Builders of small automatic assembly cells need to feed loose screws and similar small parts without making a new bowl or track for every part. They buy, from a catalogue, a vibrating flexible parts feeder with a SCARA arm and a camera. The feeder spreads the parts, the camera finds those that lie free, and the arm places them on fixtures beside the feeder. Feeder, arm and camera bolt to the customer's steel table and camera stand. The controller has its own cabinet.

The cells run two shifts indoors, at 10 to 35 °C. Nothing may hang into the camera's view, and a raised tool must not drop when power fails. The surface that carries the parts wears, so it must be replaceable with the feeder bolted down. This is a premium product: accuracy and uptime come before price, but tooling must suit the small volume.

| Need | Target or limit |
|---|---|
| Yearly volume | 100 |
| Typical fill | 50 steel screws, M5 × 35, 7 g each |
| Payload at the tool face | 5 kg |
| Picking field, all within reach | at least 250 × 250 mm |
| Reach from the arm's axis | at least 500 mm |
| Vertical travel | at least 180 mm |
| Lowest fingertip height beside the feeder | 10 mm above the table or less |
| Turning of the part | any angle about the vertical |
| Rate | 20 parts a minute |
| Placing repeatability | ±0.05 mm |
| Feeder, length × width × height | at most 1,000 × 500 × 190 mm |
| Height of everything above the table | at most 950 mm |
| Mass without controller | at most 65 kg |
| Supply | 200 V, 1,200 W; air at 6 bar |
| Tool face | ISO 9409-1-50-4-M6 |
| Change of the wearing surface | within 1 hour |

The designer's answer:

**What the brief asks of the machine**

Fifty screws weigh only 0.35 kg, so the feeder is lightly loaded. The arm is sized by the 5 kg payload. With the shaft, its collars and the tool flange, about 6 kg goes up and down, which is 59 N. At full reach, ±0.05 mm equals 0.05/550 rad, or 19 arcseconds at the shoulder. That rules out ordinary gearing.

**1. Throw the parts, not the tray**

A shaken plate is the obvious feeder. A 5 mm aluminium plate of 826 × 325 mm weighs 3.6 kg. Moved 3 mm at 25 Hz it pushes back with 3.6 × 157² × 0.0015 = 133 N, on the table that carries a precise arm. I use a reversible belt and strike it from below instead. Only a strip of belt and the parts on it are thrown, and the same belt carries parts to the camera and back.

Two free rollers turn on a carrier at 12.5 rev/s and give 25 blows a second. Their outer radius is 30 mm about an axis 27 mm under the belt's lower face, so each blow lifts the belt 3 mm. The striker lies beside the lit field.

**2. Keep the screws on the belt**

- The side walls end 3.5 mm above the belt, so the lifted belt clears them by 0.5 mm. A soft TPU skirt shuts the gap and rises with the belt.
- The end walls have 60° toes that reach back to within 3 mm of where the belt begins to turn down.
- The rim stands 57 mm above the belt at the sides and 42 mm at the ends.

**3. Light from below**

Shiny screws give a clear outline against a backlight. A 330 × 330 mm board of blue LEDs shines through an opal acrylic bed and a translucent blue belt. A lamp above would give glare on them.

**4. Arm position and link lengths**

The shoulder stands 380 mm behind the belt's middle. The far corner of a 250 mm square under the camera is then 505 mm forward and 203 mm sideways, a distance of 544 mm. Links of 325 and 225 mm give 550 mm. With the elbow folded to 145° the shaft is 191 mm from the shoulder, and the field's near edge is 255 mm away, so it is covered too.

**5. Shoulder and elbow**

A planetary gearbox with 3 arcminutes of play would let the tool move 0.48 mm at full reach. Both joints therefore have 50:1 strain wave reducers, whose crossed roller bearings also carry the tilting load.

- The shoulder gives 48 N m rated and 127 N m peak. With the outer arm estimated at 9 kg, the inertia at full reach is about 3.5 kg m². Peak torque gives 36 rad/s², so a 60° swing takes 2√(1.05/36) = 0.34 s, before the rotor's own inertia.
- The elbow gives 25 and 73 N m.

Cables looped over the arm could cross the camera's view. Motors and reducers are hollow instead, and in each a tube fixed to the inner arm keeps the harness off the spinning rotor.

An M10 screw meets a urethane pad 1.5° past each range. Peak shoulder torque puts 127/0.072 = 1,760 N on the screw, 6.5 mm from its root. That is 215 MPa in the thread core, against a yield of 1,080 MPa for class 12.9; preload, pads and lugs are still to be worked out.

**6. Lift and roll on one shaft**

A separate slide would carry the roll motor up and down with the tool. A 20 mm ball screw spline leaves both motors fixed in the arm, and its 14 mm bore takes the air tube.

- Lift: 40 mm lead and a 1.5:1 belt. The 200 W motor gives 131 N rated and 390 N peak against 59 N of weight.
- Roll: two belt stages, 70²/(20 × 25) = 9.8:1, give 2.9 N m rated and 8.4 N m peak.
- At full speed of both, the screw nut turns at 3,400 rpm and its motor at 5,100 rpm.

The shaft could also sink by turning in its nut, so both motors have brakes. The lift brake holds 1.3 × 236 = 307 N before losses, and the roll brake 0.32 × 9.8 = 3.1 N m against 0.38 N m from the weight.

**7. Gripper**

A bought pneumatic gripper has two steel fingers, 10 mm apart when open and 4 mm when shut. They pass the 8.5 mm screw head and grip the 5 mm shank. A carried screw clears the rim by 33 mm.

**8. A belt change with the feeder bolted down**

An endless belt must come off sideways, but the front plate helps to hold the frame. A 6 mm keeper rail inside the belt's loop ties the cross members and holds the shafts while that plate is away. The front cladding and wall, end covers, index cam and front plate come off with 26 screws. The idler moves 10 mm inward, and the slack belt is to slide out over the rail. While its 3 mm guides cross the rollers, it needs 2 × 786 + π × 66 = 1,779 mm of its 1,780 mm. That is too tight for its length tolerance, so the idler needs more inward travel. The rear plate stays put, so the aim is to keep the calibration.

**Making 100 a year**

- Base and both arms: A356 sand castings, machined at the seats. They are hollow and full of bosses, and patterns cost less than dies.
- Cladding: 1.5 mm stainless sheet, laser cut, bent and brushed.
- Side plates: 10 mm 6061, milled. Cross members: sawn 6061 bar.
- Tray walls and slider bed: acetal, milled or routed, because belt and parts slide on it.
- Arm cover: moulded ABS, 3 mm thick. Vacuum forming would thin the deep sleeve round the shaft. The mould is the tool that this volume pays back most slowly, so its price must first be set against vacuum casting.
- Rotor shafts and guard tubes: steel, turned, hardened and ground where seals run.
- Bought: motors, reducers, encoders, ball screw spline, belts, pulleys, gripper and camera.

**Assembly and service**

1. Build the frame on the rear plate, with lamp, striker, rollers, keeper rail, motors and beds.
2. Add pan and feet, slip on the belt, close the front and fit the cladding.
3. Build each joint motor on the bench. Bolt up base, shoulder, inner arm, elbow and outer arm.
4. Lower the deck with lift and roll drives into the outer arm. Lead the spline belt onto its small pulley through the hatch below.
5. Draw the harness through the hollow joints, clamp it and close the covers. A loop in the column lets the connector panel come 180 mm out while connected.
6. Fit the gripper, bolt everything down and calibrate the arm to the camera.

**Check against the brief**

- Volume: processes chosen for 100 a year; cost not worked out.
- Fill of 50 screws: spreading to be tested.
- Payload 5 kg: lift force met; the joint bearings are to be checked against the supplier's ratings.
- Picking field: reach met, its far corner is at 544 mm of 550; the camera's view of it is to be tested.
- Reach: met, 550 mm against 500.
- Vertical travel: met, 200 mm against 180, with 2 mm more to each buffer.
- Lowest fingertip height: met, 4 mm against 10.
- Turning: met, ±360°.
- Camera's view: met once the arm has swung aside; no line hangs between arm and base.
- Rate and repeatability: to be tested.
- Two shifts at 10 to 35 °C: not shown. Over that span of 25 °C the aluminium arm grows 0.3 mm, so it must be recalibrated as it warms; the lives of belt, reducers and harness are to be worked out.
- Feeder size: met, 900 × 445 × 170 mm of 1,000 × 500 × 190, over screw heads and sockets, without mating plugs.
- Height: met, 852 mm of 950, at the camera.
- Mass: met, 55.6 kg of 65, by estimate.
- Supply: 200 V and 6 bar met; 1,200 W to be tested. The motors are rated 1,100 W in all, and lamp, brakes, encoders and camera take about 40 W. That leaves 60 W for losses if every motor runs at its rating at once. That is too little, so the controller must cap the total.
- Tool face: met, four M6 on a 50 mm circle, 31.5 mm pilot.
- Power failure: brakes sized for the load; drop while they close to be tested.
- Surface change while bolted down: open until the idler travels further; the hour is to be tested.

Weak spots, all still open:

- The end stops are meant only for peak torque and a slow overrun. A full-speed run carries ½ × 3.5 × 7.85² = 108 J, too much for the pads, so the controller must brake first. If it fails to, the arm could break through and strike someone, so before release both joints need stops that halt it from full speed with the motor still pushing, at the cost of some degrees of swing. That need is missed. Even spread evenly over 15°, the shoulder's halt puts (108/0.262 + 127)/0.072 = 7,500 N on the stop, over four times the load that its M10 screw is sized for. Still to be worked out are the force and travel of a damper for each joint, its seats in the castings and the swing that is left. The model doesn't have these stops yet, only the M10 screws and urethane pads.
- The lift's lower stop is set for the table. Over the feeder, only the controller keeps the fingers out of the belt. The lift drive needs a safe position limit there.
- The lift must follow every roll move, or the shaft climbs its own thread. The drives must brake both axes if one lags.

design.py (build123d, millimetres) builds the pieces and their assembly, and ends with product, the parts list, where each made piece names the folder of its shop programs. Its other words: bodies: what moves as one, the first standing still; joins: how the copies of a body hold; joints: a tree, each at 0 in the pose drawn; after: joints that move first; flexible: thin and springy; stops: copies that meet at the end of a range; couples: gears, screws, belts and cables; cables: drawn only; order: each copy with the way it comes from, and how far; show: about six seconds of the product at work; stands: false if it is held, hung or bolted down; mounted: what a wall, door or bench holds; prop: only held or worked on; bends: pressed aside as the other moves; yearly: how many are made in a year; spec: the ratings, loads, sizes and flows of such a product; drives: what moves each axis; tools: tool points with their payload; unit: two parts of one bought reducer or screw; tolerances: datums, sizes and fits that matter, by piece. Part 1 of 5:

FILE: design.py
"""Flexible parts feeder with a four-axis SCARA arm, a parallel gripper and a camera."""

import math
from functools import cache
from types import SimpleNamespace

from build123d import *


X, Y, Z = Vector(1, 0, 0), Vector(0, 1, 0), Vector(0, 0, 1)
UP = (Align.CENTER, Align.CENTER, Align.MIN)
DOWN = (Align.CENTER, Align.CENTER, Align.MAX)
PITCH = {3: 0.5, 4: 0.7, 5: 0.8, 6: 1, 8: 1.25, 10: 1.5}
CLEAR = {3: 3.4, 4: 4.5, 5: 5.5, 6: 6.6, 10: 11}
CLINCH_HOLE = {3: 4.2, 4: 5.4}
SINK = 2.24  # head of an ISO 10642 screw over its size
LIGHT, TIGHT, FIRM, HEAVY, EASY, BOND = 0.01, 0.012, 0.02, 0.08, 0.03, 0.04  # on the diameter: four press fits, pilot, bonded seat
LEAD_IN, DOWEL, DOWEL_PLAY, DOWEL_SEAT = 0.5, (4, 12), 0.1, 7
STUD, EARTH_TAG, WASHER, EARTH_NUT = (4, 12), (8, 0.8, 8, 3.6, 9), (4.1, 10.2, 0.9), (7, 3.2)  # tag: eye, thickness, reach, barrel and its height
DRIVE_KEYS = {10: (3, 1.8, 1.4), 14: (5, 3, 2.3)}  # DIN 6885, by the shaft: width, depth in the shaft, depth in the hub
COUNTERBORE = {3: 6, 4: 8.4, 5: 9.5}
B6805, B6900, B6902 = (25, 37, 7), (10, 22, 6), (15, 28, 7)  # bore, outside, width
BEARING_RELIEF, COUNTER_RELIEF = 24, 18  # behind the outer rings
SHEET, BEND_R = 1.5, 1.5
SHEET_BREAK, BASE_BREAK = 0.25, 0.5  # on the cut edges of cladding and base that a hand meets
BOARD_T, STANDOFF = 1.6, 6

# ---------------------------------------------------------------- feeder
FEEDER_L, FEEDER_W, FEEDER_H = 900, 430, 170
FOOT, FOOT_X, FOOT_Y, FOOT_PITCH, FOOT_BOLT_Y, FOOT_SUNK = (64, 70, 20), 345, 175, 40, -20, 10
BAND_Z, RIM_W, LIP_H = 81, 54, 15
BAND_SCREWS, BAND_SCREW_Z = [152 * k for k in range(-2, 3)], 91
LIP_SCREWS, LIP_SCREW_Z = [187 * k for k in range(-2, 3)], 161
CORNER_X, CORNER_ZS = 436, (42, 150)
PAN_L, PAN_TOP, PAN_EAR, PAN_EAR_TOP = 892, 100, 20, 160
PAN_SEAM = (198, 1)  # in the floor, where the pan's front comes off: distance from the middle and gap
TRAY_X, END_RIM_Z, END_FLANGE, END_FLANGE_ZS, RELIEF = 413, 155, 18, (28, 160), 2.5
PAN_Z, PAN_Y, LIP_Y = FOOT[2], FEEDER_W / 2 - SHEET, FEEDER_W / 2 - RIM_W
BELT_Z, BELT_T, BELT_W, BELT_GAP = 113, 1.5, 335, 0.5
WALL_T, WALL_SCREW_ZS, TOE, TOE_SLOPE = 10, (124, 144), (12, 0.5), 60
WALL_LIFT, WALL_PLAY = 3.5, 0.5  # the side walls' feet clear the beaten belt, and the end walls may grow in the warmth
SKIRT_GROOVE, SKIRT_CHAMBER = (7.5, 4, 2), (7, 3)  # a T-slot: height over the belt, its neck's width and depth; its chamber's width and depth
SKIRT, SKIRT_PRESS, SKIRT_BARB = (7, 0.6), 0.3, 0.6  # lip: reach, and the flat at its tip
# Frame, rollers, striker, lamp and their drives
PLATE_L, PLATE_T, PLATE_TOP = 882, 10, 166
PLATE_Y, PLATE_Z = LIP_Y + SHEET + WALL_T, PAN_Z + SHEET
PLATE_OUT = PLATE_Y + PLATE_T
SHOE, SHOE_Y = (64, 20), PLATE_Y - 10
RAIL_T, RAIL_H, RAIL_X, RAIL_PLAY, RAIL_RELIEF, RAIL_WINDOW_H, RAIL_DOWEL = 6, 50, (-425, 416), 1, (1, 36), 30, (4, 18)  # relief at each bearing: deep, wide
FRAME_Y, MEMBER_END = RAIL_T / 2, PLATE_Y - RAIL_T / 2  # middle and half length of the cross members
LAMP_WINDOW, SHAKER_WINDOW, MOTOR_WINDOW = -240, 190, 268
PLATE_WINDOWS = [(LAMP_WINDOW, 70), (-145, 70), (-50, 70), (SHAKER_WINDOW, 44), (MOTOR_WINDOW, 44)]  # middle, length
WINDOW_H = 44
ROLLER_X, ROLLER_D, ROLLER_WALL, ROLLER_L, ROLLER_SEAT, PLUG_L = 398, 60, 5, 320, 51, 15
CROWN_L, CROWN_DROP, JOURNAL_NECK, JOURNAL_COLLAR = 40, 0.3, 19, 26
V_GUIDE, V_GUIDE_PLAY = (5, 3), 0.5  # K5 strips under both edges of the belt run beside the rollers and the beds
ROLLER_Z = BELT_Z - BELT_T - ROLLER_D / 2
STUB_D, STUB_END, STUB_FLAT, STUB_KEY = 10, 201, 0.8, (185, 199)
TAKE_UP, BLOCK_L, BLOCK_H, BLOCK_FLANGE, BLOCK_EARS = (12, 10), 36, 52, (9.9, 76), 32  # take-up: outward, and inward to get the belt on
JACK_DROP, JACK_THREAD, JACK_ACCESS, GUIDE_SCREW = 20, 29, 7, (6, 10, 5, 9.5)  # ISO 7379: shoulder, its length, thread, its length
TAKE_UP_X = (-ROLLER_X - BLOCK_L / 2 - TAKE_UP[0], -ROLLER_X + BLOCK_L / 2 + TAKE_UP[1])
BED_T, BED_SUNK, BED_SLIDE, BEDS, BED_SCREW_YS = 6, 2.7, 2, ((94, 372), (-364, 32)), (-140, 0, 140)
BED_Z, BED_EAR_Y, BED_EAR_GAP = BELT_Z - BELT_T - BED_T, 124, 2
MEMBER, MEMBER_XS, MEMBER_PITCH = (20, 40), (-344, 20, 106, 230, 355), 22
MEMBER_Z = BED_Z - MEMBER[1] / 2
STRIKER_X, STRIKER_Z, STRIKER_D, STRIKER_R, STRIKER_TIP = 63, 84.5, 18, 20, 6.5
STRIKER_ARM_Y, STRIKER_ARM_T, PIN_D, PIN_SEAT, BEATER_D, BEATER_PLAY = 110, 10, 8, 7, 20, 0.3
CAM_Y, CAM_T, CAM_R, SENSOR_GAP, SENSOR_WALL, SENSOR_SCREWS = 190, 8, 20, 1, 32, (44, 58)
FEEDER_CENTRES, MOTOR_SLIDE, FEEDER_MOTOR_Z = 79, 4, ROLLER_Z - 1
BELT_MOTOR, SHAKER_MOTOR = (ROLLER_X - FEEDER_CENTRES, FEEDER_MOTOR_Z), (STRIKER_X + FEEDER_CENTRES, FEEDER_MOTOR_Z)
FEEDER_MOTORS, MOTOR_TURNS = (BELT_MOTOR, SHAKER_MOTOR), (15, 75)  # turned so that both screws of each stand clear of its belt
FEEDER_PULLEY_Y = 189.5
LAMP, LAMP_HOLES, LAMP_TRAY, LAMP_TAB, LAMP_SCREW_Y = (330, 330), (135, 125), (340, 336, 16), 280, 120
LAMP_X, LAMP_PITCH = (MEMBER_XS[0] + MEMBER_XS[1]) / 2, MEMBER_XS[1] - MEMBER_XS[0]
LAMP_PLUG = (LAMP_WINDOW - LAMP_X, 158)
MOTOR_SOCKET, SIGNAL_SOCKET, LAMP_SOCKET = (20, 24), (16, 19), (12, 15)  # thread and nut: no plug fits another's socket
FEEDER_SOCKETS, SOCKET_Z, PAN_EARTH = ((MOTOR_WINDOW, MOTOR_SOCKET), (SHAKER_WINDOW, SIGNAL_SOCKET), (-300, LAMP_SOCKET)), 66, (MOTOR_WINDOW, 36)
# Loose M5 x 35 screws on the belt: place of the head, and the way it points
LOOSE = [(-359, 117, -45), (-353, 79, 65), (-339, 12, -105), (-296, 21, -50), (-288, 76, 75), (-291, 126, 90), (-267, 117, -55), (-246, 58, -30), (-245, 126, 75),
         (-218, 101, 50), (-186, 122, 55), (-170, -4, 0), (-165, 89, 5), (-214, 10, -65), (-179, 51, 40), (-132, 27, 35), (-107, 134, -35), (-132, 59, -60),
         (-116, 87, -110), (-103, 55, -40), (-71, 110, 105), (-69, 65, 145), (-31, 91, 80), (-41, -1, -45), (-15, 32, 15), (-6, 90, 100), (6, 38, -175),
         (44, 121, 40), (72, 127, 145), (97, 76, 85), (72, 4, 150), (126, 88, 105), (136, 42, 155), (161, 88, 85), (189, 128, 45), (196, 100, 105),
         (215, 130, 140), (242, 86, 80), (186, 31, 45), (218, 40, 40), (213, 6, 145), (149, -8, 130), (225, -39, -10), (268, 100, 105), (285, 52, 145),
         (312, 97, 75), (340, 100, 105), (331, 33, 45), (360, 40, 45), (293, -13, 155), (371, -39, 0)]
CAMERA_AT, CAMERA, CAMERA_SHIFT, LENS = (-187, 0, 828), (62, 100, 24), 5, (27, 34)
CAMERA_PLUG_X, CAMERA_PLUG_L, CAMERA_SCREWS = 13, 10, (46, 80)

# ---------------------------------------------------------------- arm
ARM_AT, INNER_L, OUTER_L = (-109, 380), 325, 225
SHOULDER_POSE, ELBOW_POSE = 52, -82
SHOULDER_LIMIT, ELBOW_LIMIT, ROLL_LIMIT, STROKE, OVERRUN = 155, 145, 360, 200, 2
INNER_Z, OUTER_Z = 367, 423
DRAFT = 1.5
BASE_FOOT, BASE_FOOT_H, BASE_BOLTS, BASE_PINS, BASE_SEAT_H, BASE_SEAT = 160, 18, 124, (0, 72), 14, (154, 212)
BASE_STEP = (15.5, 3)  # the chamfer on the turned step round the column, which takes in the foot's draft: where it begins, and its size
COLUMN_R, COLUMN_BORE, COLLAR_R, RING_R = (65, 59), 101, 81, 62
NECK_Z, COLLAR_Z, COLLAR_TOP, BASE_H = (INNER_Z - drop for drop in (65, 43, 13, 1.5))
LEDGE_T, RECESS_D = 16, 115
PANEL, PANEL_Z, PANEL_X, PANEL_SCREWS, WINDOW = (84, 132), 124, -78, (70, 116), (56, 100)
FOOT_PAD, PANEL_PAD = (BASE_FOOT + 2, BASE_FOOT / 2), (PANEL[1] + 6, PANEL[0] / 2 + 1)  # as cast: length on the parting, and half the width across it
PANEL_SOCKETS, PANEL_AIR, PANEL_EARTHS = (((14, 28), MOTOR_SOCKET), ((-14, 28), SIGNAL_SOCKET)), (14, 3), ((-21, 4), (-3, 4))
BATTERY_BOARD, BATTERY_SCREWS, BATTERY_Z, BATTERY_PLUGS = (50, 40), (42, 32), -26, ((8, 15), (-1, 7.5), (-9, 15))
STOP_R1, STOP_R2, STOP_SCREW, STOP_BOSS, STOP_REACH = 72, 68, 10, (22, 17), 76  # the stops
BUMPER, STOP_PAST = (14, 12, 9), 1.5  # degrees from the end of a range until the stop screw meets its bumper
INNER_R, INNER_H, INNER_WALL, INNER_PART = (56, 51), 38, 5, 19
SHOULDER_R, SHOULDER_H, SHOULDER_ROOM, SHOULDER_WEB, CAP_T, CAP_PCD = 65, 39, 52, 10, 4, 116
ELBOW_R, ELBOW_H, ELBOW_CUP, ELBOW_ROOM, ELBOW_WEB, LID_T, LID_PCD = 58, 54, 49, 45, 29, 2, 100
SPIGOT_H = 2
ELBOW_SUNK, ELBOW_RECESS, ELBOW_BOSS = 14, 96, (53, 21)  # the elbow's drive stands this far up in the outer arm, which leaves the harness room to turn under it
EARTH_BOSS, ARM_EARTHS, ARM_EARTH_Z, DECK_EARTH = 14, ((8, 21), (-12, 19)), 17, (21, 44)
CLAMP, CLAMP_PITCH, CLAMP_ARCH, CLAMP_XS, CLAMP_EARTH_Y, CLAMP_SQUEEZE = (8, 38, 18, 6), 31, (24, 11.5), (43, INNER_L - 34), 10, 0.25  # thick, wide, saddle's and cap's height
OUTER_R, SEAM_Z, DECK_Z, OUTER_FLOOR, OUTER_WALL, SEAT_Z, NOSE_SEAT_Z = (70, 50), 38, 49, 7, 8.2, ELBOW_SUNK + 9, 4
LIP_TOP, DECK_INSET = 46, 4.7
COVER_WALL, COVER_PLAY, COVER_LEAN, COVER_EDGE, COVER_TOP, COVER_KNEE, COVER_SLOPE = 3, 0.4, (3, 9.2), 12, 179, 76, 0.42
COVER_DRAFT = 0.7
COVER_SCREW_XS, COVER_SCREW_Z, COVER_HOLE, WELL_D, WELL_Z = (4, 204), 42, 3.6, 46, 96
SCOOP_X, SCOOP_R, SCOOP_Z = 190, 13, 120
COVER_FILLET = COVER_WALL / 2  # inside, where scoop and sleeve meet the top, and one wall more outside
BUTTON_AT, BUTTON_D, BUTTON_PAD = Vector(78, 0, COVER_TOP), 16, 34
PLUG_AT, PLUG_D, PLUG_PAD = Vector(78, 28, 175), 6, 16  # shuts a spare hole for the user's own line
FITTING_AT, FITTING_D, FITTING_PAD = Vector(50, 0, 138).rotate(Axis.Z, 212) + X * OUTER_L, 8, 20  # behind the quill
NOSE_R, NOSE_H, NOSE_MID = (19, 38), 60, (32.5, -31)
# Joint cartridges, ball screw spline, belts and motors
FLANGE_T, HOUSING_D, STATOR_D, STATOR_Z, CAP_H, CAP_SCREWS, ENCODER, ENCODER_PCD = 5, 72, 60, 21, 9, 66, (58, 12), 49
RIM, DIAPHRAGM_RELIEF, CLOCKING, BEARING_Z = (2, 3), 1, 75, -6
WAVE_WASHER, WAVE_NEST, WAVE_TRAVEL = (30.5, 36.5, 0.4, 2.4), 3, 1.5  # bore, outside, thickness, fitted height of the nest; three of 43 N/mm each, squeezed by the travel, press with 195 N
SHAFT_SEAL, TUBE_SEAL, ROTOR_D, AIR_GAP, STATOR_STEP, END_TURNS, WINDING_GAP = (25, 32, 4), (19, 27, 4), 37, 0.5, 0.8, (20, 27, 5), 3
ROTOR_SEAT, WAVE_SEAT, SHAFT_BORE, GUARD, ORING_CORD, GROOVE, GROMMET = 28, 24.5, 21, (19, 1), 1.5, (2.1, 1.15), (4, 6, CAP_H + SPIGOT_H)
GUARD_SEAT, GUARD_HEAD, GUARD_OUT = 20, (24, 1.5), 1.5  # the tail stands out of the cable bridge, so that its bush turns clear
GUARD_PRESS, WAVE_PRESS = 0.055, 0.045  # on the diameter, h6 in H7: the guard tube in the warm casting, and the rotor shaft in the wave generator
WAVE_HIGH = WAVE_WASHER[3] - (WAVE_NEST - 1) * WAVE_WASHER[2]  # one washer, as fitted
MOTOR_LEAD_R, BUSH = 25.5, (15, 22, 2, 8)  # bush: bore, flange, its thickness, shank
BRIDGE, BRIDGE_HOLE, BRIDGE_MOUTH, GRIP_LIP = (30, 38, 50), 20, 10, 2  # wide, long, high
LANES = {"power": (0, -3.7, 7), "signal": (0, 4.2, 6), "air": (-5.2, 0.6, 4), "earth": (5.6, 0.4, 2.5)}  # place and size of what runs through the hollow joints
J1 = SimpleNamespace(d=110, ring_h=24, pcd=102, out_d=86, out_pcd=77, cup=62, h=34, screw=4, stack=40, oring=90, out_oring=65)
J2 = SimpleNamespace(d=90, ring_h=20, pcd=83, out_d=70, out_pcd=62, cup=50, h=28, screw=3, stack=20, oring=73, out_oring=52)
for joint in (J1, J2):
    joint.end = STATOR_Z + joint.stack + END_TURNS[2] + WINDING_GAP + SPIGOT_H
    joint.tail = joint.end + CAP_H + ENCODER[1]
    joint.seal_z = joint.h - 2 - TUBE_SEAL[2]
BOLTS, RATIO = 12, 50
SHOULDER_TURN, ELBOW_TURN = 180, 90  # how the two motors are turned in their seats
J1_Z = INNER_Z + SPIGOT_H - J1.h
LEDGE_Z = J1_Z - FLANGE_T
J2_SEAT = OUTER_Z + ELBOW_SUNK - FLANGE_T - J2.h - INNER_Z
DECK_T, MOTOR_PLATE_T, DECK_X, DECK_SCREW_XS, DECK_PIN_X, DECK_SLOT, BOSS_INSET, BOSS_D = 6, 4, 15, (19, 124, 186), 177, 1, 11, 13
DECK_TOP, BELT_WINDOW, BELT_WINDOWS = DECK_Z + DECK_T, 14, ((181, -26), (181, 29))
MOTOR_Z, MOTOR_FLANGE, FLANGE_DOWEL, NUT_RELIEF, NUT_FLOAT, ELBOW_ROOM_D = DECK_TOP + MOTOR_PLATE_T, 6, 6, 73, 0.4, 80
HATCH, HATCH_HOLE, HATCH_PCD = 62, 44, 54
M200 = SimpleNamespace(frame=60, pilot=50, pcd=70, shaft=14, reach=30, screws=4, key=(-29, -13))
M100 = SimpleNamespace(frame=40, pilot=30, pcd=46, shaft=8, reach=25, screws=2, key=None)
LIFT_MOTOR, ROLL_MOTOR, COUNTERSHAFT = (73.5, 17), (64.5, -35), (149.5, 6)
LIFT_SLOTS, ROLL_SLOTS, LIFT_TRAVEL, ROLL_TRAVEL = ((38, -21), (38, 19), (-38, 21)), ((28, -4), (-28, -4)), 3, 6
LIFT_PLATE, ROLL_PLATE, TIP_ROOM = (90, 60), (74, 40), (6, 1)  # the room in the deck under a motor screw: wide, deep
COUNTER_FLANGE, COUNTER_D, COUNTER_H, COUNTER_PITCH, COUNTER_LIP, SPACER_H = (50, 5), 28, 38, 38, 2, 24
AT3, AT3_DROP, AT3_BACK, AT3_GROOVE = 3, 0.205, 0.8, (1.5, 1, 25)  # AT3 belts: pitch, cord over the tips, back; groove: floor, depth, flank
# At peak torque and top speed the teeth in mesh bear 1.4 times the pull on the first stages (90 N), 1.5 times on the spline belt (251 N) and 1.7 times on the lift belt (100 N)
MOTOR_TEETH, COUNTER_TEETH, WHEEL_TEETH, LIFT_MOTOR_TEETH, LIFT_TEETH = 20, 25, 70, 40, 60
DRIVE_BELT_W, LIFT_BELT_W, SPLINE_BELT_W, BELT_PLAY = 10, 10, 16, 0.5
WHEEL_W, LIFT_PULLEY_W, SPLINE_PULLEY_W = (wide + BELT_PLAY for wide in (DRIVE_BELT_W, LIFT_BELT_W, SPLINE_BELT_W))
MOTOR_HUB, COUNTER_HUB, WHEEL_HUB, LIFT_HUB, PULLEY_HUB, PULLEY_SET = 15, 20, 24, 28, 5.5, 2.3  # four diameters; height of the hubs and of their set screws over teeth or flange
SPLINE_PULLEY_Z = (7, 8.5, 8.5 + SPLINE_PULLEY_W)  # the nut's face, and the teeth
LIFT_PULLEY_Z = (SPLINE_PULLEY_Z[2] + 1, SPLINE_PULLEY_Z[2] + 1 + LIFT_PULLEY_W)
WHEEL_Z, COUNTER_KEY, NUT_GRIP, NUT_THREAD = LIFT_PULLEY_Z[1] + 1, (19, 44), 7.5, 10
NUT_D, NUT_RING, NUT_PILOT, NUT_FLANGE, NUT_PCD, NUT_SPIGOT, NUT_FACE_PCD, NUT_TOP = 40, 52, 48, (70, 6), 62, 25, 33, 72
LEAD, STARTS = 40, 2  # at full speed of lift and roll together the screw nut turns 3400 rpm, and its motor 5100
BRACKET_X, BRACKET_W, BRACKET_H, BRACKET_TOE, BRACKET_SCREWS = -39, 60, 119, 19, (-52, 24)
BRAKE_BOARD, BRAKE_SCREWS, BRAKE_BOARD_Z, BLOCK_Z, BLOCK_SCREWS, BRAKE_PLUGS = (58, 52), (50, 44), 63, 107, 44, (10, 17)
# Quill and tool, in heights over the floor
QUILL_D, QUILL_BORE, QUILL_Z = 20, 14, 304
COLLAR_D, COLLAR_H, LOW_COLLAR_Z, SLIT, COLLAR_SCREW, STOP_RING = 40, 28, 319, 1.5, (14.5, 5), (38, 21, 6)
LIFT_UP = OUTER_Z - NOSE_H - STOP_RING[2] - LOW_COLLAR_Z - COLLAR_H
LIFT_DOWN = STROKE + 2 * OVERRUN - LIFT_UP
QUILL_TOP = OUTER_Z + NUT_TOP + STOP_RING[2] + LIFT_DOWN + COLLAR_H
TOOL_Z, TOOL_HUB, TOOL_SET_ZS = 297, (36, 21.5), (11, 18)
TOOL_DISC, TOOL_PCD, TOOL_PILOT = (63, 8), 50, (31.5, 6)  # ISO 9409-1-50-4-M6
ADAPTER, ADAPTER_RIM, ADAPTER_BORE = (76, 6), 3, 10
DIAMOND, DIAMOND_COLLAR, DIAMOND_SEAT = (4.4, 8.8, 5), (8, 1.5), (8.4, 1.6)  # the dowel's head: the rhombus of its flats, and its height
GRIPPER_SCREW_X, GRIPPER_THREAD, PORT, PORT_FITTING = 10.5, 11, (5, 5.5), (9, 18, 4)
GRIPPER, GUIDE, JAW_X, JAW, JAW_TRAVEL, JAW_SCREW_ZS = (30, 24, 43), (44, 14, 12), 7.5, (5, 8, 15), 3, (-4.5, -11)
FINGER_L, FINGER_T, FINGER_GAP = 40, 4, 5
GRIPPER_Z = TOOL_Z - ADAPTER[1]
JAW_Z = GRIPPER_Z - GRIPPER[2] - GUIDE[2]


# ================================================================ features
def ring(pcd, count, z=0, start=0, x=0, y=0):
    """Points on a bolt circle."""
    return [Vector(x, y, z) + Vector(pcd / 2, 0, 0).rotate(Axis.Z, start + 360 * k / count) for k in range(count)]


def four(a, b, z=0):
    return [Vector(i * a / 2, j * b / 2, z) for i in (-1, 1) for j in (-1, 1)]


def seats(points, out=Z, frame=Location()):
    """Places on a face that looks toward out."""
    return [frame * Plane(Vector(p), z_dir=out).location for p in points]


def drill(points, d, depth, out=Z):
    with Locations(*seats(points, out)):
        Cylinder(d / 2, depth, align=DOWN, mode=Mode.SUBTRACT)


def tap(points, size, depth, out=Z):
    """A blind thread, with the core hole that runs on under it."""
    drill(points, size, depth, out)
    drill(points, size - PITCH[size], depth + 3 * PITCH[size], out)


def sink(points, size, depth, out=Z):
    drill(points, CLEAR[size], depth, out)
    with Locations(*seats(points, out)):
        Cone(size / 2, SINK * size / 2, (SINK - 1) * size / 2, align=DOWN, mode=Mode.SUBTRACT)


def lead_in(points, d, out=Z):
    with Locations(*seats(points, out)):
        Cone(d / 2, d / 2 + LEAD_IN, LEAD_IN, align=DOWN, mode=Mode.SUBTRACT)


def post(d, z0, z1, points=((0, 0),), mode=Mode.ADD):
    with Locations(*[(*tuple(p)[:2], z0) for p in points]):
        Cylinder(d / 2, z1 - z0, align=UP, mode=mode)


def seal_groove(bore, z, way, x=0):
    """For an O-ring in a face at z; way is the direction into the metal."""
    low, high = ((bore + ORING_CORD + side) / 2 for side in both(GROOVE[0]))
    turn((low, z), (high, z), (high, z + way * GROOVE[1]), (low, z + way * GROOVE[1]), mode=Mode.SUBTRACT, x=x)


def block(xs, ys, zs, mode=Mode.ADD):
    with Locations((sum(xs) / 2, sum(ys) / 2, sum(zs) / 2)):
        Box(abs(xs[1] - xs[0]), abs(ys[1] - ys[0]), abs(zs[1] - zs[0]), mode=mode)


def both(v):
    return -v, v


def outline(points, plane=Plane.XZ):
    """A sketch through (u, v) corners; a third figure chamfers that corner or, if negative, rounds it."""
    with BuildSketch() as sketch:
        Polygon(*[p[:2] for p in points], align=None)
        for u, v, size in (p for p in points if len(p) > 2):
            corner = sketch.vertices().sort_by_distance((u, v, 0))[0]
            chamfer(corner, size) if size > 0 else fillet(corner, -size)
    face = sketch.sketch.face()
    return plane * (face if face.normal_at().Z > 0 else -face)


def turn(*points, mode=Mode.ADD, x=0):
    """Revolves a profile of (radius, height) corners about an upright axis."""
    revolve(outline(points, Plane.XZ.shift_origin((x, 0, 0))), Axis((x, 0, 0), Z), mode=mode)


def link_outline(r0, r1, length, z=0):
    """Two circles and their tangents: the plan of an arm."""
    c = (r0 - r1) / length
    s = math.sqrt(1 - c * c)
    with BuildSketch(Plane.XY.offset(z)) as sketch:
        with BuildLine():
            ThreePointArc((r0 * c, r0 * s), (-r0, 0), (r0 * c, -r0 * s))
            Line((r0 * c, -r0 * s), (length + r1 * c, -r1 * s))
            ThreePointArc((length + r1 * c, -r1 * s), (length + r1, 0), (length + r1 * c, r1 * s))
            Line((length + r1 * c, r1 * s), (r0 * c, r0 * s))
        make_face()
    return sketch.sketch.face()


def rounded(size, radius, plane=Plane.XY, at=((0, 0),)):
    with BuildSketch(plane) as sketch:
        with Locations(*at):
            RectangleRounded(*size, radius)
    return sketch.sketch


def slots(at, d, travel, plane=Plane.XY):
    with BuildSketch(plane) as sketch:
        with Locations(*at):
            SlotCenterToCenter(travel, d)
    return sketch.sketch


def key_outline(shaft, span):
    """A round-ended key on the +x side of a shaft, drawn on the floor of its keyway."""
    wide, deep, _ = DRIVE_KEYS[shaft]
    with BuildSketch(Plane((shaft / 2 - deep, 0, sum(span) / 2), x_dir=Z, z_dir=X)) as sketch:
        SlotOverall(span[1] - span[0], wide)
    return sketch.sketch


def keyway(shaft, span):
    extrude(key_outline(shaft, span), amount=shaft, mode=Mode.SUBTRACT)


def key_top(shaft):
    wide, deep, _ = DRIVE_KEYS[shaft]
    return shaft / 2 - deep + wide


def folded(points, plane):
    """The section of a bent sheet, from the corners of its middle line."""
    with BuildSketch(plane) as sketch:
        with BuildLine():
            FilletPolyline(*points, radius=BEND_R + SHEET / 2)
        trace(line_width=SHEET)
    return sketch.sketch


def break_edges(sheet, size):
    """Along both sides of a bent sheet's cut outline; with size 0 it stays as the laser leaves it."""
    if size:
        cuts = sheet.faces().filter_by(GeomType.PLANE).filter_by(lambda f: f.area < f.outer_wire().length * SHEET / 2)
        chamfer([e for f in cuts for e in f.edges() if abs(e.length - SHEET) > 0.01], size)


def tip_radius(teeth):
    return teeth * AT3 / math.tau - AT3_DROP


def toothed(teeth, z):
    """The section of an AT3 pulley."""
    tip, (floor, deep, flank), step = tip_radius(teeth), AT3_GROOVE, 360 / teeth

    def wall(r, angle, side):
        half = floor / 2 + (r - tip + deep) * math.tan(math.radians(flank))
        return Vector(r, 0, z).rotate(Axis.Z, angle + side * math.degrees(math.asin(half / r)))

    edges = []
    for a in (k * step for k in range(teeth)):
        corners = [wall(tip, a, -1), wall(tip - deep, a, -1), wall(tip - deep, a, 1), wall(tip, a, 1)]
        edges += [Edge.make_line(p, q) for p, q in zip(corners, corners[1:])]
        edges.append(Edge.make_three_point_arc(corners[-1], Vector(tip, 0, z).rotate(Axis.Z, a + step / 2), wall(tip, a + step, -1)))
    return Face(Wire(edges))


# ================================================================ standard parts
HEAD = {3: 5.5, 4: 7, 5: 8.5, 6: 10, 10: 16}
KEY = {3: 2.5, 4: 3, 5: 4, 6: 5, 10: 8}


@cache
def make_screw(standard, size, length):
    r, key = size / 2, KEY[size] * (1 if standard == "ISO4762" else 0.8)
    head = {"ISO4762": [(r, 0), (HEAD[size] / 2, 0), (HEAD[size] / 2, size, size / 10), (0, size)],
            "ISO7380": [(r, 0), (1.9 * r, 0), (1.9 * r, 0.08 * size), (1.72 * r, 0.22 * size), (0.95 * r, 0.55 * size), (0, 0.55 * size)],
            "ISO10642": [(r, -(SINK - 1) * r), (SINK * r, 0), (0, 0)],
            "ISO4026": [(r, 0), (0, 0)]}[standard]
    with BuildPart() as screw:
        turn((0, -length), (r, -length, size / 10), *head)
        with BuildSketch(Plane.XY.offset(head[-1][1])):
            RegularPolygon(key / 2 * (0.8 if standard == "ISO4026" else 1), 6, major_radius=False)
        extrude(amount=-0.4 * size, mode=Mode.SUBTRACT)
    return screw.part


@cache
def make_ring(bore, outside, height):
    with BuildPart() as part:
        post(outside, 0, height)
        if bore:
            post(bore, 0, height, mode=Mode.SUBTRACT)
    return part.part


@cache
def make_pin(d, length, bore=0):
    """With a lead-in at both ends."""
    with BuildPart() as pin:
        turn((bore / 2, 0), (d / 2, 0, min(LEAD_IN, d / 10)), (d / 2, length, min(LEAD_IN, d / 10)), (bore / 2, length))
    return pin.part


def make_diamond_pin():
    """The head stands on z = 0 and bears only toward +y and -y, so that it clocks a piece without fighting its pilot."""
    narrow, wide, high = DIAMOND
    with BuildPart() as pin:
        with Locations((0, 0, -high)):
            add(make_pin(FLANGE_DOWEL, 2 * high))
        post(DIAMOND_COLLAR[0], -DIAMOND_COLLAR[1], 0)
        with BuildSketch():
            Circle(wide)
            Polygon((narrow / 2, 0), (0, wide / 2), (-narrow / 2, 0), (0, -wide / 2), align=None, mode=Mode.SUBTRACT)
        extrude(amount=high, mode=Mode.SUBTRACT)
    return pin.part


@cache
def make_key(shaft, span):
    with BuildPart() as key:
        extrude(key_outline(shaft, span), amount=DRIVE_KEYS[shaft][0])
    return key.part


def make_guide_screw():
    shoulder, length, size, thread = GUIDE_SCREW
    with BuildPart() as screw:
        turn((0, -length - thread), (size / 2, -length - thread, 0.5), (size / 2, -length), (shoulder / 2, -length), (shoulder / 2, 0), (5, 0), (5, 4.5, 0.5), (0, 4.5))
        with BuildSketch(Plane.XY.offset(4.5)):
            RegularPolygon(1.5, 6, major_radius=False)
        extrude(amount=-2.5, mode=Mode.SUBTRACT)
    return screw.part


@cache
def make_earth_tag():
    """A ring terminal whose barrel is bent upright, on the +x side."""
    eye, thick, reach, barrel, high = EARTH_TAG
    with BuildPart() as tag:
        extrude(link_outline(eye / 2, barrel / 2 + 0.2, reach), amount=thick, dir=Z)
        post(barrel, thick, high, [(reach, 0)])
        post(WASHER[0], 0, thick, mode=Mode.SUBTRACT)
        drill([(reach, 0, high)], LANES["earth"][2] + 0.1, 6)
    return tag.part


@cache
def make_lip_seal(sizes):
    """The open side and the lip face +z."""
    r, out, high = sizes[0] / 2, (sizes[1] + HEAVY) / 2, sizes[2]
    with BuildPart() as seal:
        turn((r + 0.4, 0), (out, 0, 0.3), (out, high, 0.3), (out - 1, high), (out - 1, 1), (r + 1.4, 1), (r + 1.1, high - 0.5), (r + 0.4, high - 0.5), (r - 0.15, high - 1.2), (r + 0.4, high - 2.2))
    return seal.part


def make_wave_washer():
    """Three waves, as fitted, with the nest 0.3 into the bearing's ring; free, it is higher by its travel than its room."""
    bore, outside, thick, fitted = WAVE_WASHER
    rise = (fitted + 0.3 - WAVE_NEST * thick) / 2
    rims = [Edge.make_spline([p + Z * rise * (1 - math.cos(k * math.pi / 4)) for k, p in enumerate(ring(d, 24))], periodic=True) for d in (bore, outside)]
    with BuildPart() as washer:
        add(Solid.extrude(Face.make_surface_from_curves(*rims), Z * thick))
    return washer.part


def make_tube_bush():
    """Lines the mouth of a guard tube, whose end is z = 0."""
    bore, flange, thick, shank = BUSH
    seat = (GUARD[0] - 2 * GUARD[1] + HEAVY) / 2
    with BuildPart() as bush:
        turn((bore / 2, -shank), (seat, -shank, 0.4), (seat, 0), (flange / 2, 0), (flange / 2, thick, -1), (bore / 2, thick, -2))
    return bush.part


def make_port_fitting():
    d, high, thread = PORT_FITTING
    with BuildPart() as fitting:
        turn((1.25, -thread), (PORT[0] / 2, -thread, 0.4), (PORT[0] / 2, 0), (d / 2, 0), (d / 2, high - 3, 0.5), (3, high - 3), (3, high - 1), (d / 2 - 0.5, high - 1), (d / 2 - 0.5, high),
             (LANES["air"][2] / 2, high), (LANES["air"][2] / 2, 5), (1.25, 5))
    return fitting.part


@cache
def make_bearing(sizes, outer):
    bore, outside, width = sizes
    race = bore + 0.32 * (outside - bore)
    seat, back = (outside / 2, race / 2 + 0.25) if outer else (bore / 2, race / 2)
    with BuildPart() as part:
        turn((back, 0), (seat, 0, 0.3), (seat, width, 0.3), (back, width))
    return part.part


@cache
def make_clinch_nut():
    with BuildPart() as nut:
        turn((2, -0.9), (CLINCH_HOLE[4] / 2, -0.9), (CLINCH_HOLE[4] / 2, 0), (3.95, 0), (3.95, 2), (2, 2))
    return nut.part


@cache
def make_nut(bore, flats, height):
    with BuildPart() as nut:
        with BuildSketch():
            RegularPolygon(flats / 2, 6, major_radius=False)
            Circle(bore / 2, mode=Mode.SUBTRACT)
        extrude(amount=height)
    return nut.part


def make_oring(bore):
    with BuildPart() as seal:
        Torus((bore + ORING_CORD) / 2, ORING_CORD / 2)
    return seal.part


@cache
def make_socket(d, inside, outside, bore=0):
    """A round panel fitting: its flange stands on z = 0 and its threaded body goes through the panel."""
    r = d / 2
    with BuildPart() as socket:
        turn((0, -inside), (r, -inside), (r, 0), (r + 2, 0), (r + 2, 2.5), (r - 1, 2.5), (r - 1, outside, 0.4), (0.55 * r, outside), (0.55 * r, 1), (0, 1))
        if bore:
            post(bore, -inside, outside, mode=Mode.SUBTRACT)
    return socket.part


def make_cable_grip():
    """A slit grommet that holds each cable in a hole of its own; z = 0 is the middle of its groove."""
    r = BRIDGE_HOLE / 2
    half = [(r, SHEET / 2), (r + 0.8, SHEET / 2), (r - 0.3, SHEET / 2 + GRIP_LIP), (0, SHEET / 2 + GRIP_LIP)]
    with BuildPart() as grip:
        turn(*half, *[(u, -v) for u, v in half[::-1]])
        for x, y, d in LANES.values():
            post(d, *both(SHEET + GRIP_LIP), [(x, y)], Mode.SUBTRACT)
    return grip.part


def make_button():
    with BuildPart() as button:
        turn((0, -14), (BUTTON_D / 2, -14), (BUTTON_D / 2, 0), (10.5, 0), (10.5, 5, 1), (7, 5), (7, 8, 1), (0, 8))
    return button.part


def make_blanking_plug():
    r = (PLUG_D + 0.4) / 2
    with BuildPart() as plug:
        turn((0, -COVER_WALL - 2), (r - 0.4, -COVER_WALL - 2), (r + 0.5, -COVER_WALL), (r, -COVER_WALL), (r, 0), (r + 1, 0), (r + 1, 1.5, -1), (0, 1.5))
    return plug.part


def motor_screws(m, z=0, turned=0):
    return ring(m.pcd, m.screws, z, 45 + turned)


FEEDER_MOTOR_SCREWS = [(x + p.X, z + p.Y) for (x, z), turned in zip(FEEDER_MOTORS, MOTOR_TURNS) for p in motor_screws(M100, 0, turned)]


def make_motor(m, length, tapped=False):
    """A servo motor's case, flange on z = 0: windings, brake and encoder cap."""
    with BuildPart() as motor:
        extrude(rounded((m.frame, m.frame), 4), amount=length - 22)
        with Locations(*motor_screws(m, MOTOR_FLANGE)):
            Box(m.frame / 5 + 2, m.frame / 5 + 2, length, align=UP, mode=Mode.SUBTRACT)
        post(min(m.frame - 4, 46), length - 22, length)
        post(m.pilot - EASY, -2.5, 0)
        post(m.shaft + 0.2, -2.5, 30, mode=Mode.SUBTRACT)
        drill(motor_screws(m, MOTOR_FLANGE), 4 if tapped else CLEAR[4], MOTOR_FLANGE)
    return motor.part


def make_motor_shaft(m):
    with BuildPart() as shaft:
        post(m.shaft, -m.reach, 29.9)
        if m.key:
            keyway(m.shaft, m.key)
        else:
            block((m.shaft / 2 - 0.5, m.shaft), both(m.shaft), (-m.reach, -3.5), Mode.SUBTRACT)
    return shaft.part


@cache
def make_stock_pulley(teeth, bore, width, hub, flanges=(-1, 1)):
    """Teeth from z = 0, a flange below (-1) or above (1) them, and on top the hub with its set screw."""
    low, foot = -(-1 in flanges), width + (1 in flanges)
    with BuildPart() as pulley:
        extrude(toothed(teeth, 0), amount=width, dir=Z)
        for side in flanges:
            post(2 * tip_radius(teeth) + 5, *((low, 0) if side < 0 else (width, width + 1)))
        post(hub, foot, foot + PULLEY_HUB)
        post(bore, low, foot + PULLEY_HUB, mode=Mode.SUBTRACT)
        if bore in DRIVE_KEYS:
            block((0, bore / 2 + DRIVE_KEYS[bore][2]), both((DRIVE_KEYS[bore][0] + FIRM) / 2), (low, foot + PULLEY_HUB), Mode.SUBTRACT)
        drill([(hub / 2, 0, foot + PULLEY_SET)], 4, hub / 2, X)
    return pulley.part


def belt_length(small, large, centres):
    r0, r1 = small * AT3 / math.tau, large * AT3 / math.tau
    a = math.asin((r1 - r0) / centres)
    return AT3 * round((2 * centres * math.cos(a) + math.pi * (r0 + r1) + 2 * a * (r1 - r0)) / AT3)


def make_toothed_belt(small, large, centres, width):
    """Round a pulley at the origin and one along x; the teeth are drawn on the free spans only"""
    r0, r1 = tip_radius(small), tip_radius(large)
    lean = math.asin((r1 - r0) / centres)
    with BuildPart() as belt:
        extrude(link_outline(r0 + AT3_BACK, r1 + AT3_BACK, centres), amount=width, dir=Z)
        extrude(link_outline(r0, r1, centres), amount=width, dir=Z, mode=Mode.SUBTRACT)
        with BuildSketch():
            for side in (1, -1):
                with Locations(Rot(0, 0, side * math.degrees(lean))):
                    with Locations(*[Location((s, side * (r0 - 0.45), 0), 90 + 90 * side) for s in range(12, int(centres * math.cos(lean)) - 11, AT3)]):
                        Trapezoid(2.6, 1.1, 90 - AT3_GROOVE[2])
        extrude(amount=width)
    return belt.part


# ================================================================ feeder pieces
def make_foot():
    with BuildPart() as foot:
        extrude(rounded(FOOT[:2], 3), amount=FOOT[2])
        screws = [(x, SHOE_Y - FOOT_Y, 0) for x in both(FOOT_PITCH / 2)]
        drill(screws, CLEAR[5], FOOT[2], -Z)
        drill(screws, COUNTERBORE[5], FOOT_SUNK, -Z)
        drill([(0, FOOT_BOLT_Y, 0)], 8, FOOT[2], -Z)  # M8 from the table
    return foot.part


FOOT_SCREW_XS = [x + dx for x in both(FOOT_X) for dx in both(FOOT_PITCH / 2)]


def make_plate_shoe():
    """Stays on its foot when the side plate is taken off."""
    long, high = SHOE
    with BuildPart() as shoe:
        Box(long, high, high, align=UP)
        drill([(x, 0, 0) for x in both(FOOT_PITCH / 2)], 5, high, -Z)
        drill([(0, high / 2, high / 2)], 6, high, Y)
    return shoe.part


def pan_side(floor_y, edge):
    """The lower band on the side +y, with its two ears and the floor as far as floor_y."""
    mid_y, mid_z = PAN_Y - SHEET / 2, PAN_Z + SHEET / 2
    with BuildPart() as side:
        extrude(folded([(floor_y, mid_z), (mid_y, mid_z), (mid_y, PAN_EAR_TOP)], Plane.YZ), amount=PAN_L / 2, both=True)
        block(both(PAN_L / 2 - PAN_EAR), both(FEEDER_W), (PAN_TOP, FEEDER_H), Mode.SUBTRACT)
        break_edges(side, edge)
        drill([(x, PAN_Y, BAND_SCREW_Z) for x in BAND_SCREWS], CLINCH_HOLE[4], SHEET, Y)
        drill([(x, PAN_Y, z) for x in both(CORNER_X) for z in CORNER_ZS], CLEAR[4], SHEET, Y)
    return side.part


def make_pan(edge=SHEET_BREAK):
    with BuildPart() as pan:
        add(pan_side(PAN_SEAM[1] - PAN_SEAM[0], edge))
        drill([(x, y, PLATE_Z) for x in FOOT_SCREW_XS for y in both(SHOE_Y)], CLEAR[5], SHEET)
        for x, (d, _) in FEEDER_SOCKETS:
            drill([(x, PAN_Y, SOCKET_Z)], d + 0.4, SHEET, Y)
        drill([(PAN_EARTH[0], PAN_Y, PAN_EARTH[1])], STUD[0], SHEET, Y)
        extrude(slots(FEEDER_MOTOR_SCREWS, JACK_ACCESS, MOTOR_SLIDE, Plane.XZ.offset(-PAN_Y)), amount=SHEET, mode=Mode.SUBTRACT)  # for a key to the motors' screws
    return pan.part


def make_pan_front(edge=SHEET_BREAK):
    """Its flange lies on the feet. It comes off to change the belt and to sweep the pan out."""
    return pan_side(PAN_SEAM[0], edge)


def make_side_cover(edge=SHEET_BREAK):
    outer, lip, top = FEEDER_W / 2 - SHEET / 2, LIP_Y + SHEET / 2, FEEDER_H - SHEET / 2
    with BuildPart() as cover:
        extrude(folded([(outer, BAND_Z), (outer, top), (lip, top), (lip, FEEDER_H - LIP_H)], Plane.YZ), amount=FEEDER_L / 2, both=True)
        break_edges(cover, edge)
        drill([(x, FEEDER_W / 2, BAND_SCREW_Z) for x in BAND_SCREWS] + [(x, FEEDER_W / 2, CORNER_ZS[1]) for x in both(CORNER_X)], 5, SHEET, Y)
        drill([(x, LIP_Y, LIP_SCREW_Z) for x in LIP_SCREWS], 5, SHEET, -Y)
    return cover.part


END_Y, END_RIM_Y, END_Z, END_RELIEF_Z = PAN_Y - SHEET, LIP_Y - 0.5, PLATE_Z + 2, END_RIM_Z - 5
END_WALL_XS, END_WALL_PIN_Z, SHOE_Z = both(TRAY_X + WALL_T / 2), sum(WALL_SCREW_ZS) / 2, PLATE_Z + SHOE[1] / 2
RAIL_SCREW_Z, FRONT_SCREW_Z = MEMBER_Z + MEMBER_PITCH / 2, MEMBER_Z - MEMBER_PITCH / 2
JACK_Z, GUIDE_X, PINNED_XS = ROLLER_Z - JACK_DROP, -ROLLER_X - (TAKE_UP[0] - TAKE_UP[1]) / 2, (MEMBER_XS[0], MEMBER_XS[-1])


def make_end_cover(edge=SHEET_BREAK):
    face, flange, bend = PAN_L / 2 - SHEET / 2, END_Y - SHEET / 2, BEND_R + SHEET
    with BuildPart() as cover:
        extrude(folded([(PAN_L / 2 - END_FLANGE, -flange), (face, -flange), (face, flange), (PAN_L / 2 - END_FLANGE, flange)], Plane.XY.offset(END_FLANGE_ZS[0])),
                amount=END_FLANGE_ZS[1] - END_FLANGE_ZS[0], dir=Z)
        block((PAN_L / 2 - SHEET, PAN_L / 2), both(END_Y - bend - 1), (END_Z, PLATE_TOP))
        block((TRAY_X, FEEDER_L), both(END_RIM_Y + RELIEF), (END_RELIEF_Z, FEEDER_H), Mode.SUBTRACT)
        extrude(folded([(face, END_RELIEF_Z), (face, END_RIM_Z - SHEET / 2), (TRAY_X, END_RIM_Z - SHEET / 2)], Plane.XZ), amount=END_RIM_Y, both=True)
        break_edges(cover, edge)
        drill([(CORNER_X, END_Y, z) for z in CORNER_ZS], CLINCH_HOLE[4], 2 * END_Y, Y)
        drill([(PAN_L / 2, y, JACK_Z) for y in both(PLATE_Y + PLATE_T / 2)], JACK_ACCESS, SHEET, X)  # for a key to the jack screws
    return cover.part


def make_side_plate(rear):
    """Lies as the rear plate stands, inner face on y = 0; the front one is its mirror image with the sensor's holes in place of the motors' slots, and carries the end walls."""
    with BuildPart() as plate:
        with BuildSketch(Plane.XZ):
            with Locations((0, (PLATE_Z + PLATE_TOP) / 2)):
                RectangleRounded(PLATE_L, PLATE_TOP - PLATE_Z, 2)
            with Locations((sum(TAKE_UP_X) / 2, ROLLER_Z)):
                RectangleRounded(TAKE_UP_X[1] - TAKE_UP_X[0], BLOCK_H, 3.5, mode=Mode.SUBTRACT)
            for x, length in PLATE_WINDOWS:
                with Locations((x, ROLLER_Z)):
                    RectangleRounded(length, WINDOW_H, 10, mode=Mode.SUBTRACT)
            if rear:
                with Locations(*FEEDER_MOTORS):
                    SlotCenterToCenter(MOTOR_SLIDE, M100.pilot + 0.1, mode=Mode.SUBTRACT)
                with Locations(*FEEDER_MOTOR_SCREWS):
                    SlotCenterToCenter(MOTOR_SLIDE, CLEAR[4], mode=Mode.SUBTRACT)
        extrude(amount=-PLATE_T)
        bearings = [(ROLLER_X, 0, ROLLER_Z), (STRIKER_X, 0, STRIKER_Z)]
        drill(bearings, B6902[1], B6902[2] + (0 if rear else 0.3), -Y)
        drill(bearings, BEARING_RELIEF, PLATE_T, -Y)
        lead_in(bearings, B6902[1], -Y)
        drill([(PINNED_XS[1], 0, MEMBER_Z)], DOWEL[0] + DOWEL_PLAY, DOWEL_SEAT, -Y)
        extrude(slots([(PINNED_XS[0], MEMBER_Z)], DOWEL[0] + DOWEL_PLAY, 2, Plane.XZ), amount=-DOWEL_SEAT, mode=Mode.SUBTRACT)
        sink([(x, PLATE_T, z) for x in MEMBER_XS for z in (FRONT_SCREW_Z, RAIL_SCREW_Z)[:1 + rear]], 6, PLATE_T, Y)
        drill([(x, 0, LIP_SCREW_Z) for x in LIP_SCREWS], 4, PLATE_T, -Y)
        drill([(GUIDE_X, 0, ROLLER_Z + dz) for dz in both(BLOCK_EARS)], GUIDE_SCREW[2], PLATE_T, -Y)
        drill([(-PLATE_L / 2, PLATE_T / 2, JACK_Z)], CLEAR[5], PLATE_L / 2 + TAKE_UP_X[0] + 1, -X)
        drill([(x, 0, SHOE_Z) for x in both(FOOT_X)], CLEAR[6], PLATE_T, -Y)
        if rear:
            drill([(x, 0, END_WALL_PIN_Z) for x in END_WALL_XS], DOWEL[0] - TIGHT, DOWEL_SEAT, -Y)
        else:
            drill([(x, 0, z) for x in END_WALL_XS for z in WALL_SCREW_ZS], CLEAR[4], PLATE_T, -Y)
            drill([(STRIKER_X, 0, STRIKER_Z + dz) for dz in SENSOR_SCREWS], 4, PLATE_T, -Y)
            mirror(about=Plane.XZ, mode=Mode.REPLACE)
    return plate.part


RAIL_RELIEFS = ((-ROLLER_X - 2 * RAIL_RELIEF[1], TAKE_UP_X[1]), *((x - RAIL_RELIEF[1] / 2, x + RAIL_RELIEF[1] / 2 + past) for x, past in ((STRIKER_X, 0), (ROLLER_X, 2))))


def make_keeper_rail():
    """Lies inside the belt's loop, outer face on y = 0. With the front plate off it ties the cross members and holds the three shafts, and the slack belt slides over it."""
    with BuildPart() as rail:
        with BuildSketch(Plane.XZ):
            with Locations((sum(RAIL_X) / 2, ROLLER_Z)):
                SlotOverall(RAIL_X[1] - RAIL_X[0], RAIL_H)
            with Locations((GUIDE_X, ROLLER_Z)):
                SlotCenterToCenter(sum(TAKE_UP), JOURNAL_NECK + RAIL_PLAY, mode=Mode.SUBTRACT)
            for x, length in PLATE_WINDOWS:
                with Locations((x, ROLLER_Z)):
                    RectangleRounded(length, RAIL_WINDOW_H, 10, mode=Mode.SUBTRACT)
        extrude(amount=-RAIL_T)
        drill([(ROLLER_X, 0, ROLLER_Z)], JOURNAL_NECK + RAIL_PLAY, RAIL_T, -Y)
        drill([(STRIKER_X, 0, STRIKER_Z)], STRIKER_D + RAIL_PLAY, RAIL_T, -Y)
        for span in RAIL_RELIEFS:
            block(span, (0, RAIL_RELIEF[0]), (0, PLATE_TOP), Mode.SUBTRACT)
        drill([(PINNED_XS[1], 0, MEMBER_Z)], DOWEL[0] + DOWEL_PLAY, RAIL_T, -Y)
        extrude(slots([(PINNED_XS[0], MEMBER_Z)], DOWEL[0] + DOWEL_PLAY, 2, Plane.XZ), amount=-RAIL_T, mode=Mode.SUBTRACT)
        sink([(x, 0, RAIL_SCREW_Z) for x in MEMBER_XS], 6, RAIL_T, -Y)
        drill([(x, 0, FRONT_SCREW_Z) for x in MEMBER_XS], CLEAR[6], RAIL_T, -Y)
    return rail.part

def make_cross_member():
    with BuildPart() as member:
        Box(MEMBER[0], 2 * MEMBER_END, MEMBER[1])
        for side in (1, -1):
            tap([(0, side * MEMBER_END, z) for z in both(MEMBER_PITCH / 2)], 6, 16, side * Y)
            drill([(0, side * MEMBER_END, 0)], DOWEL[0] - TIGHT, DOWEL_SEAT, side * Y)
        tap([(0, y, MEMBER[1] / 2) for y in BED_SCREW_YS], 4, 9)
        tap([(0, y, -MEMBER[1] / 2) for y in both(LAMP_SCREW_Y)], 3, 8, -Z)
    return member.part


def bed_screws(span):
    return [(x, FRAME_Y + y) for x in MEMBER_XS if span[0] < x < span[1] for y in BED_SCREW_YS]


def make_bed(span):
    """Two ears carry the belt's edges past the striker. The slots let the plastic grow in the warmth."""
    near, far = sorted(span, key=lambda x: abs(x - STRIKER_X))
    ear = STRIKER_X + math.copysign(BED_EAR_GAP / 2, near - STRIKER_X)
    half = [(near, BED_EAR_Y, -4.5), (ear, BED_EAR_Y, -3), (ear, ROLLER_L / 2, -3), (far, ROLLER_L / 2, -3)]
    with BuildPart() as bed:
        extrude(outline([*half, *[(x, -y, r) for x, y, r in half[::-1]]], Plane.XY), amount=BED_T)
        extrude(slots(bed_screws(span), CLEAR[4], BED_SLIDE), amount=BED_T, mode=Mode.SUBTRACT)
        extrude(slots(bed_screws(span), COUNTERBORE[4], BED_SLIDE, Plane.XY.offset(BED_T)), amount=-BED_SUNK, mode=Mode.SUBTRACT)
    return bed.part


WALL_Z, TOE_Y, END_WALL_Y = BELT_Z + BELT_GAP, PLATE_Y - WALL_T - WALL_PLAY, PLATE_Y - WALL_PLAY / 2
TOE_TOP = WALL_Z + TOE[1] + TOE[0] * math.tan(math.radians(TOE_SLOPE))
SKIRT_END = TRAY_X - TOE[0] - 1  # on the belt


def make_side_wall():
    """The face toward the tray is y = 0; the T-slot in it takes the skirt."""
    (over, wide, deep), (chamber, behind) = SKIRT_GROOVE, SKIRT_CHAMBER
    with BuildPart() as wall:
        block(both(TRAY_X - 1), (0, WALL_T), (BELT_Z + WALL_LIFT, PLATE_TOP))
        block(both(TRAY_X), (0, deep), (BELT_Z + over, BELT_Z + over + wide), Mode.SUBTRACT)
        block(both(TRAY_X), (deep, deep + behind), [BELT_Z + over + wide / 2 + z for z in both(chamber / 2)], Mode.SUBTRACT)
        extrude(slots([(x, LIP_SCREW_Z) for x in LIP_SCREWS], CLEAR[4], 3, Plane.XZ), amount=-WALL_T, mode=Mode.SUBTRACT)
    return wall.part


def skirt_section():
    """The barbed tongue that snaps into the side wall, and the lip, which is evenly thin up to the tongue so that it lies lightly; z = 0 is the belt."""
    (over, wide, deep), (reach, tip), nose = SKIRT_GROOVE, SKIRT, SKIRT_GROOVE[2] + SKIRT_CHAMBER[1] - 0.3
    low, high = over, over + wide
    lean = reach / (high + SKIRT_BARB + SKIRT_PRESS - tip)
    tongue = [(deep, low), (deep, low - SKIRT_BARB), (nose, low + SKIRT_BARB), (nose, high - SKIRT_BARB), (deep, high + SKIRT_BARB), (deep, high), (0, high), (0, high + SKIRT_BARB)]
    return [*tongue, (-reach, tip - SKIRT_PRESS), (-reach, -SKIRT_PRESS), (tip - reach, -SKIRT_PRESS), (tip - reach + lean * (low + SKIRT_PRESS), low)]


def make_skirt():
    """A soft lip of 85 Shore A that lies on the belt and rises with it; a part that pushes at it presses it shut. Its ends are mitred to the end walls' toes."""
    ends = [(side * (SKIRT_END + z / math.tan(math.radians(TOE_SLOPE))), z) for side, z in ((-1, -1), (1, -1), (1, 14), (-1, 14))]
    with BuildPart() as skirt:
        extrude(outline(skirt_section(), Plane.YZ), amount=TRAY_X, both=True)
        extrude(outline(ends), amount=WALL_T, both=True, mode=Mode.INTERSECT)
    return skirt.part


def make_end_wall():
    """The toe covers the gap where the belt turns down, and is too steep for a part to lie on. Screwed to the front plate, the wall slides onto a dowel in the rear one."""
    with BuildPart() as wall:
        block((0, WALL_T), both(END_WALL_Y), (WALL_Z, END_RIM_Z - SHEET - 0.2))
        extrude(outline([(0, WALL_Z), (0, TOE_TOP), (-TOE[0], WALL_Z + TOE[1]), (-TOE[0], WALL_Z)]), amount=TOE_Y, both=True)
        for side in (1, -1):
            tap([(WALL_T / 2, side * END_WALL_Y, z) for z in WALL_SCREW_ZS], 4, 12, side * Y)
            drill([(WALL_T / 2, side * END_WALL_Y, END_WALL_PIN_Z)], DOWEL[0] + DOWEL_PLAY, DOWEL_SEAT, side * Y)
    return wall.part


def make_roller_tube():
    r, bore, end = ROLLER_D / 2, ROLLER_D / 2 - ROLLER_WALL, ROLLER_L / 2
    half = [(bore, end - PLUG_L - 1), (ROLLER_SEAT / 2, end - PLUG_L - 1), (ROLLER_SEAT / 2, end, 0.5), (r - CROWN_DROP, end), (r, end - CROWN_L)]
    with BuildPart() as tube:
        turn(*half, *[(p[0], -p[1], *p[2:]) for p in half[::-1]])
    return tube.part


def stub(driven):
    """The end of a shaft, from its bearing shoulder outward."""
    seat, end = (B6902[0] + TIGHT) / 2, PLATE_Y + B6902[2] + 1
    return [(seat, PLATE_Y), (seat, end, 0.5), *([((STUB_D - 0.02) / 2, end), ((STUB_D - 0.02) / 2, STUB_END, 0.5), (0, STUB_END)] if driven else [(0, end)])]


def make_journal(driven):
    """Its collar keeps the roller behind the keeper rail while the front plate is drawn off."""
    r, end, step = (ROLLER_SEAT + HEAVY) / 2, ROLLER_L / 2, PLATE_Y - RAIL_T - RAIL_PLAY
    with BuildPart() as journal:
        turn((0, end - PLUG_L), (r, end - PLUG_L, 1), (r, end, 0.5), (JOURNAL_COLLAR / 2, end), (JOURNAL_COLLAR / 2, step, 0.5), (JOURNAL_NECK / 2, step), (JOURNAL_NECK / 2, PLATE_Y), *stub(driven))
        if driven:
            keyway(STUB_D, STUB_KEY)
    return journal.part


def make_tension_block():
    """The face that lies on the side plate is z = 0; the tongue points down. It slides under two shoulder screws; on either side of the feeder, the jack screw takes the lower thread."""
    with BuildPart() as part:
        extrude(rounded((BLOCK_L, BLOCK_FLANGE[1]), 4), amount=BLOCK_FLANGE[0])
        extrude(rounded((BLOCK_L, BLOCK_H - 0.3), 3.5), amount=-PLATE_T)
        drill([(0, 0, -PLATE_T)], B6902[1], B6902[2] + 0.15, -Z)
        drill([(0, 0, -PLATE_T)], BEARING_RELIEF, PLATE_T + 1, -Z)
        lead_in([(0, 0, -PLATE_T)], B6902[1], -Z)
        extrude(slots([(0, y) for y in both(BLOCK_EARS)], CLEAR[GUIDE_SCREW[0]], sum(TAKE_UP)), amount=BLOCK_FLANGE[0], mode=Mode.SUBTRACT)
        tap([(-BLOCK_L / 2, y, -PLATE_T / 2) for y in both(JACK_DROP)], 5, JACK_THREAD, -X)
    return part.part


def make_conveyor_belt():
    with BuildPart() as belt:
        with BuildSketch(Plane.XZ):
            SlotCenterToCenter(2 * ROLLER_X, ROLLER_D + 2 * BELT_T)
            SlotCenterToCenter(2 * ROLLER_X, ROLLER_D, mode=Mode.SUBTRACT)
        extrude(amount=BELT_W / 2, both=True)
        for side in (1, -1):
            with BuildSketch(Plane.XZ.offset(side * (ROLLER_L / 2 + V_GUIDE_PLAY + V_GUIDE[0] / 2))):
                SlotCenterToCenter(2 * ROLLER_X, ROLLER_D)
                SlotCenterToCenter(2 * ROLLER_X, ROLLER_D - 2 * V_GUIDE[1], mode=Mode.SUBTRACT)
            extrude(amount=V_GUIDE[0] / 2, both=True)
        chamfer(belt.edges().filter_by(lambda e: abs(abs((e @ 0).Z) - ROLLER_D / 2 + V_GUIDE[1]) < 0.01 and abs((e @ 0).Y - (e @ 1).Y) < 0.01), 1)
    return belt.part


STRIKER_FLAT, PIN_END = STRIKER_D / 2 - 1, STRIKER_ARM_Y + PIN_SEAT - 0.3


def make_striker_shaft():
    half = [(STRIKER_D / 2, PLATE_Y, 0.3), *stub(True)]
    with BuildPart() as shaft:
        turn(*[(p[0], -p[1], *p[2:]) for p in half[::-1]], *half)
        keyway(STUB_D, STUB_KEY)
        block((STUB_D / 2 - STUB_FLAT, STUB_D), both(STUB_D), (-PLATE_OUT, -STUB_END), Mode.SUBTRACT)
        for side in (1, -1):
            block((STRIKER_FLAT, STRIKER_D), both(STUB_D), (side * STRIKER_ARM_Y, side * (STRIKER_ARM_Y + STRIKER_ARM_T)), Mode.SUBTRACT)
    return shaft.part


def lozenge(hub, reach, tip):
    """A hub with two rounded ends, which lie along y."""
    half = link_outline(hub, tip, reach)
    return (Rot(0, 0, 90) * half + Rot(0, 0, -90) * half).face()
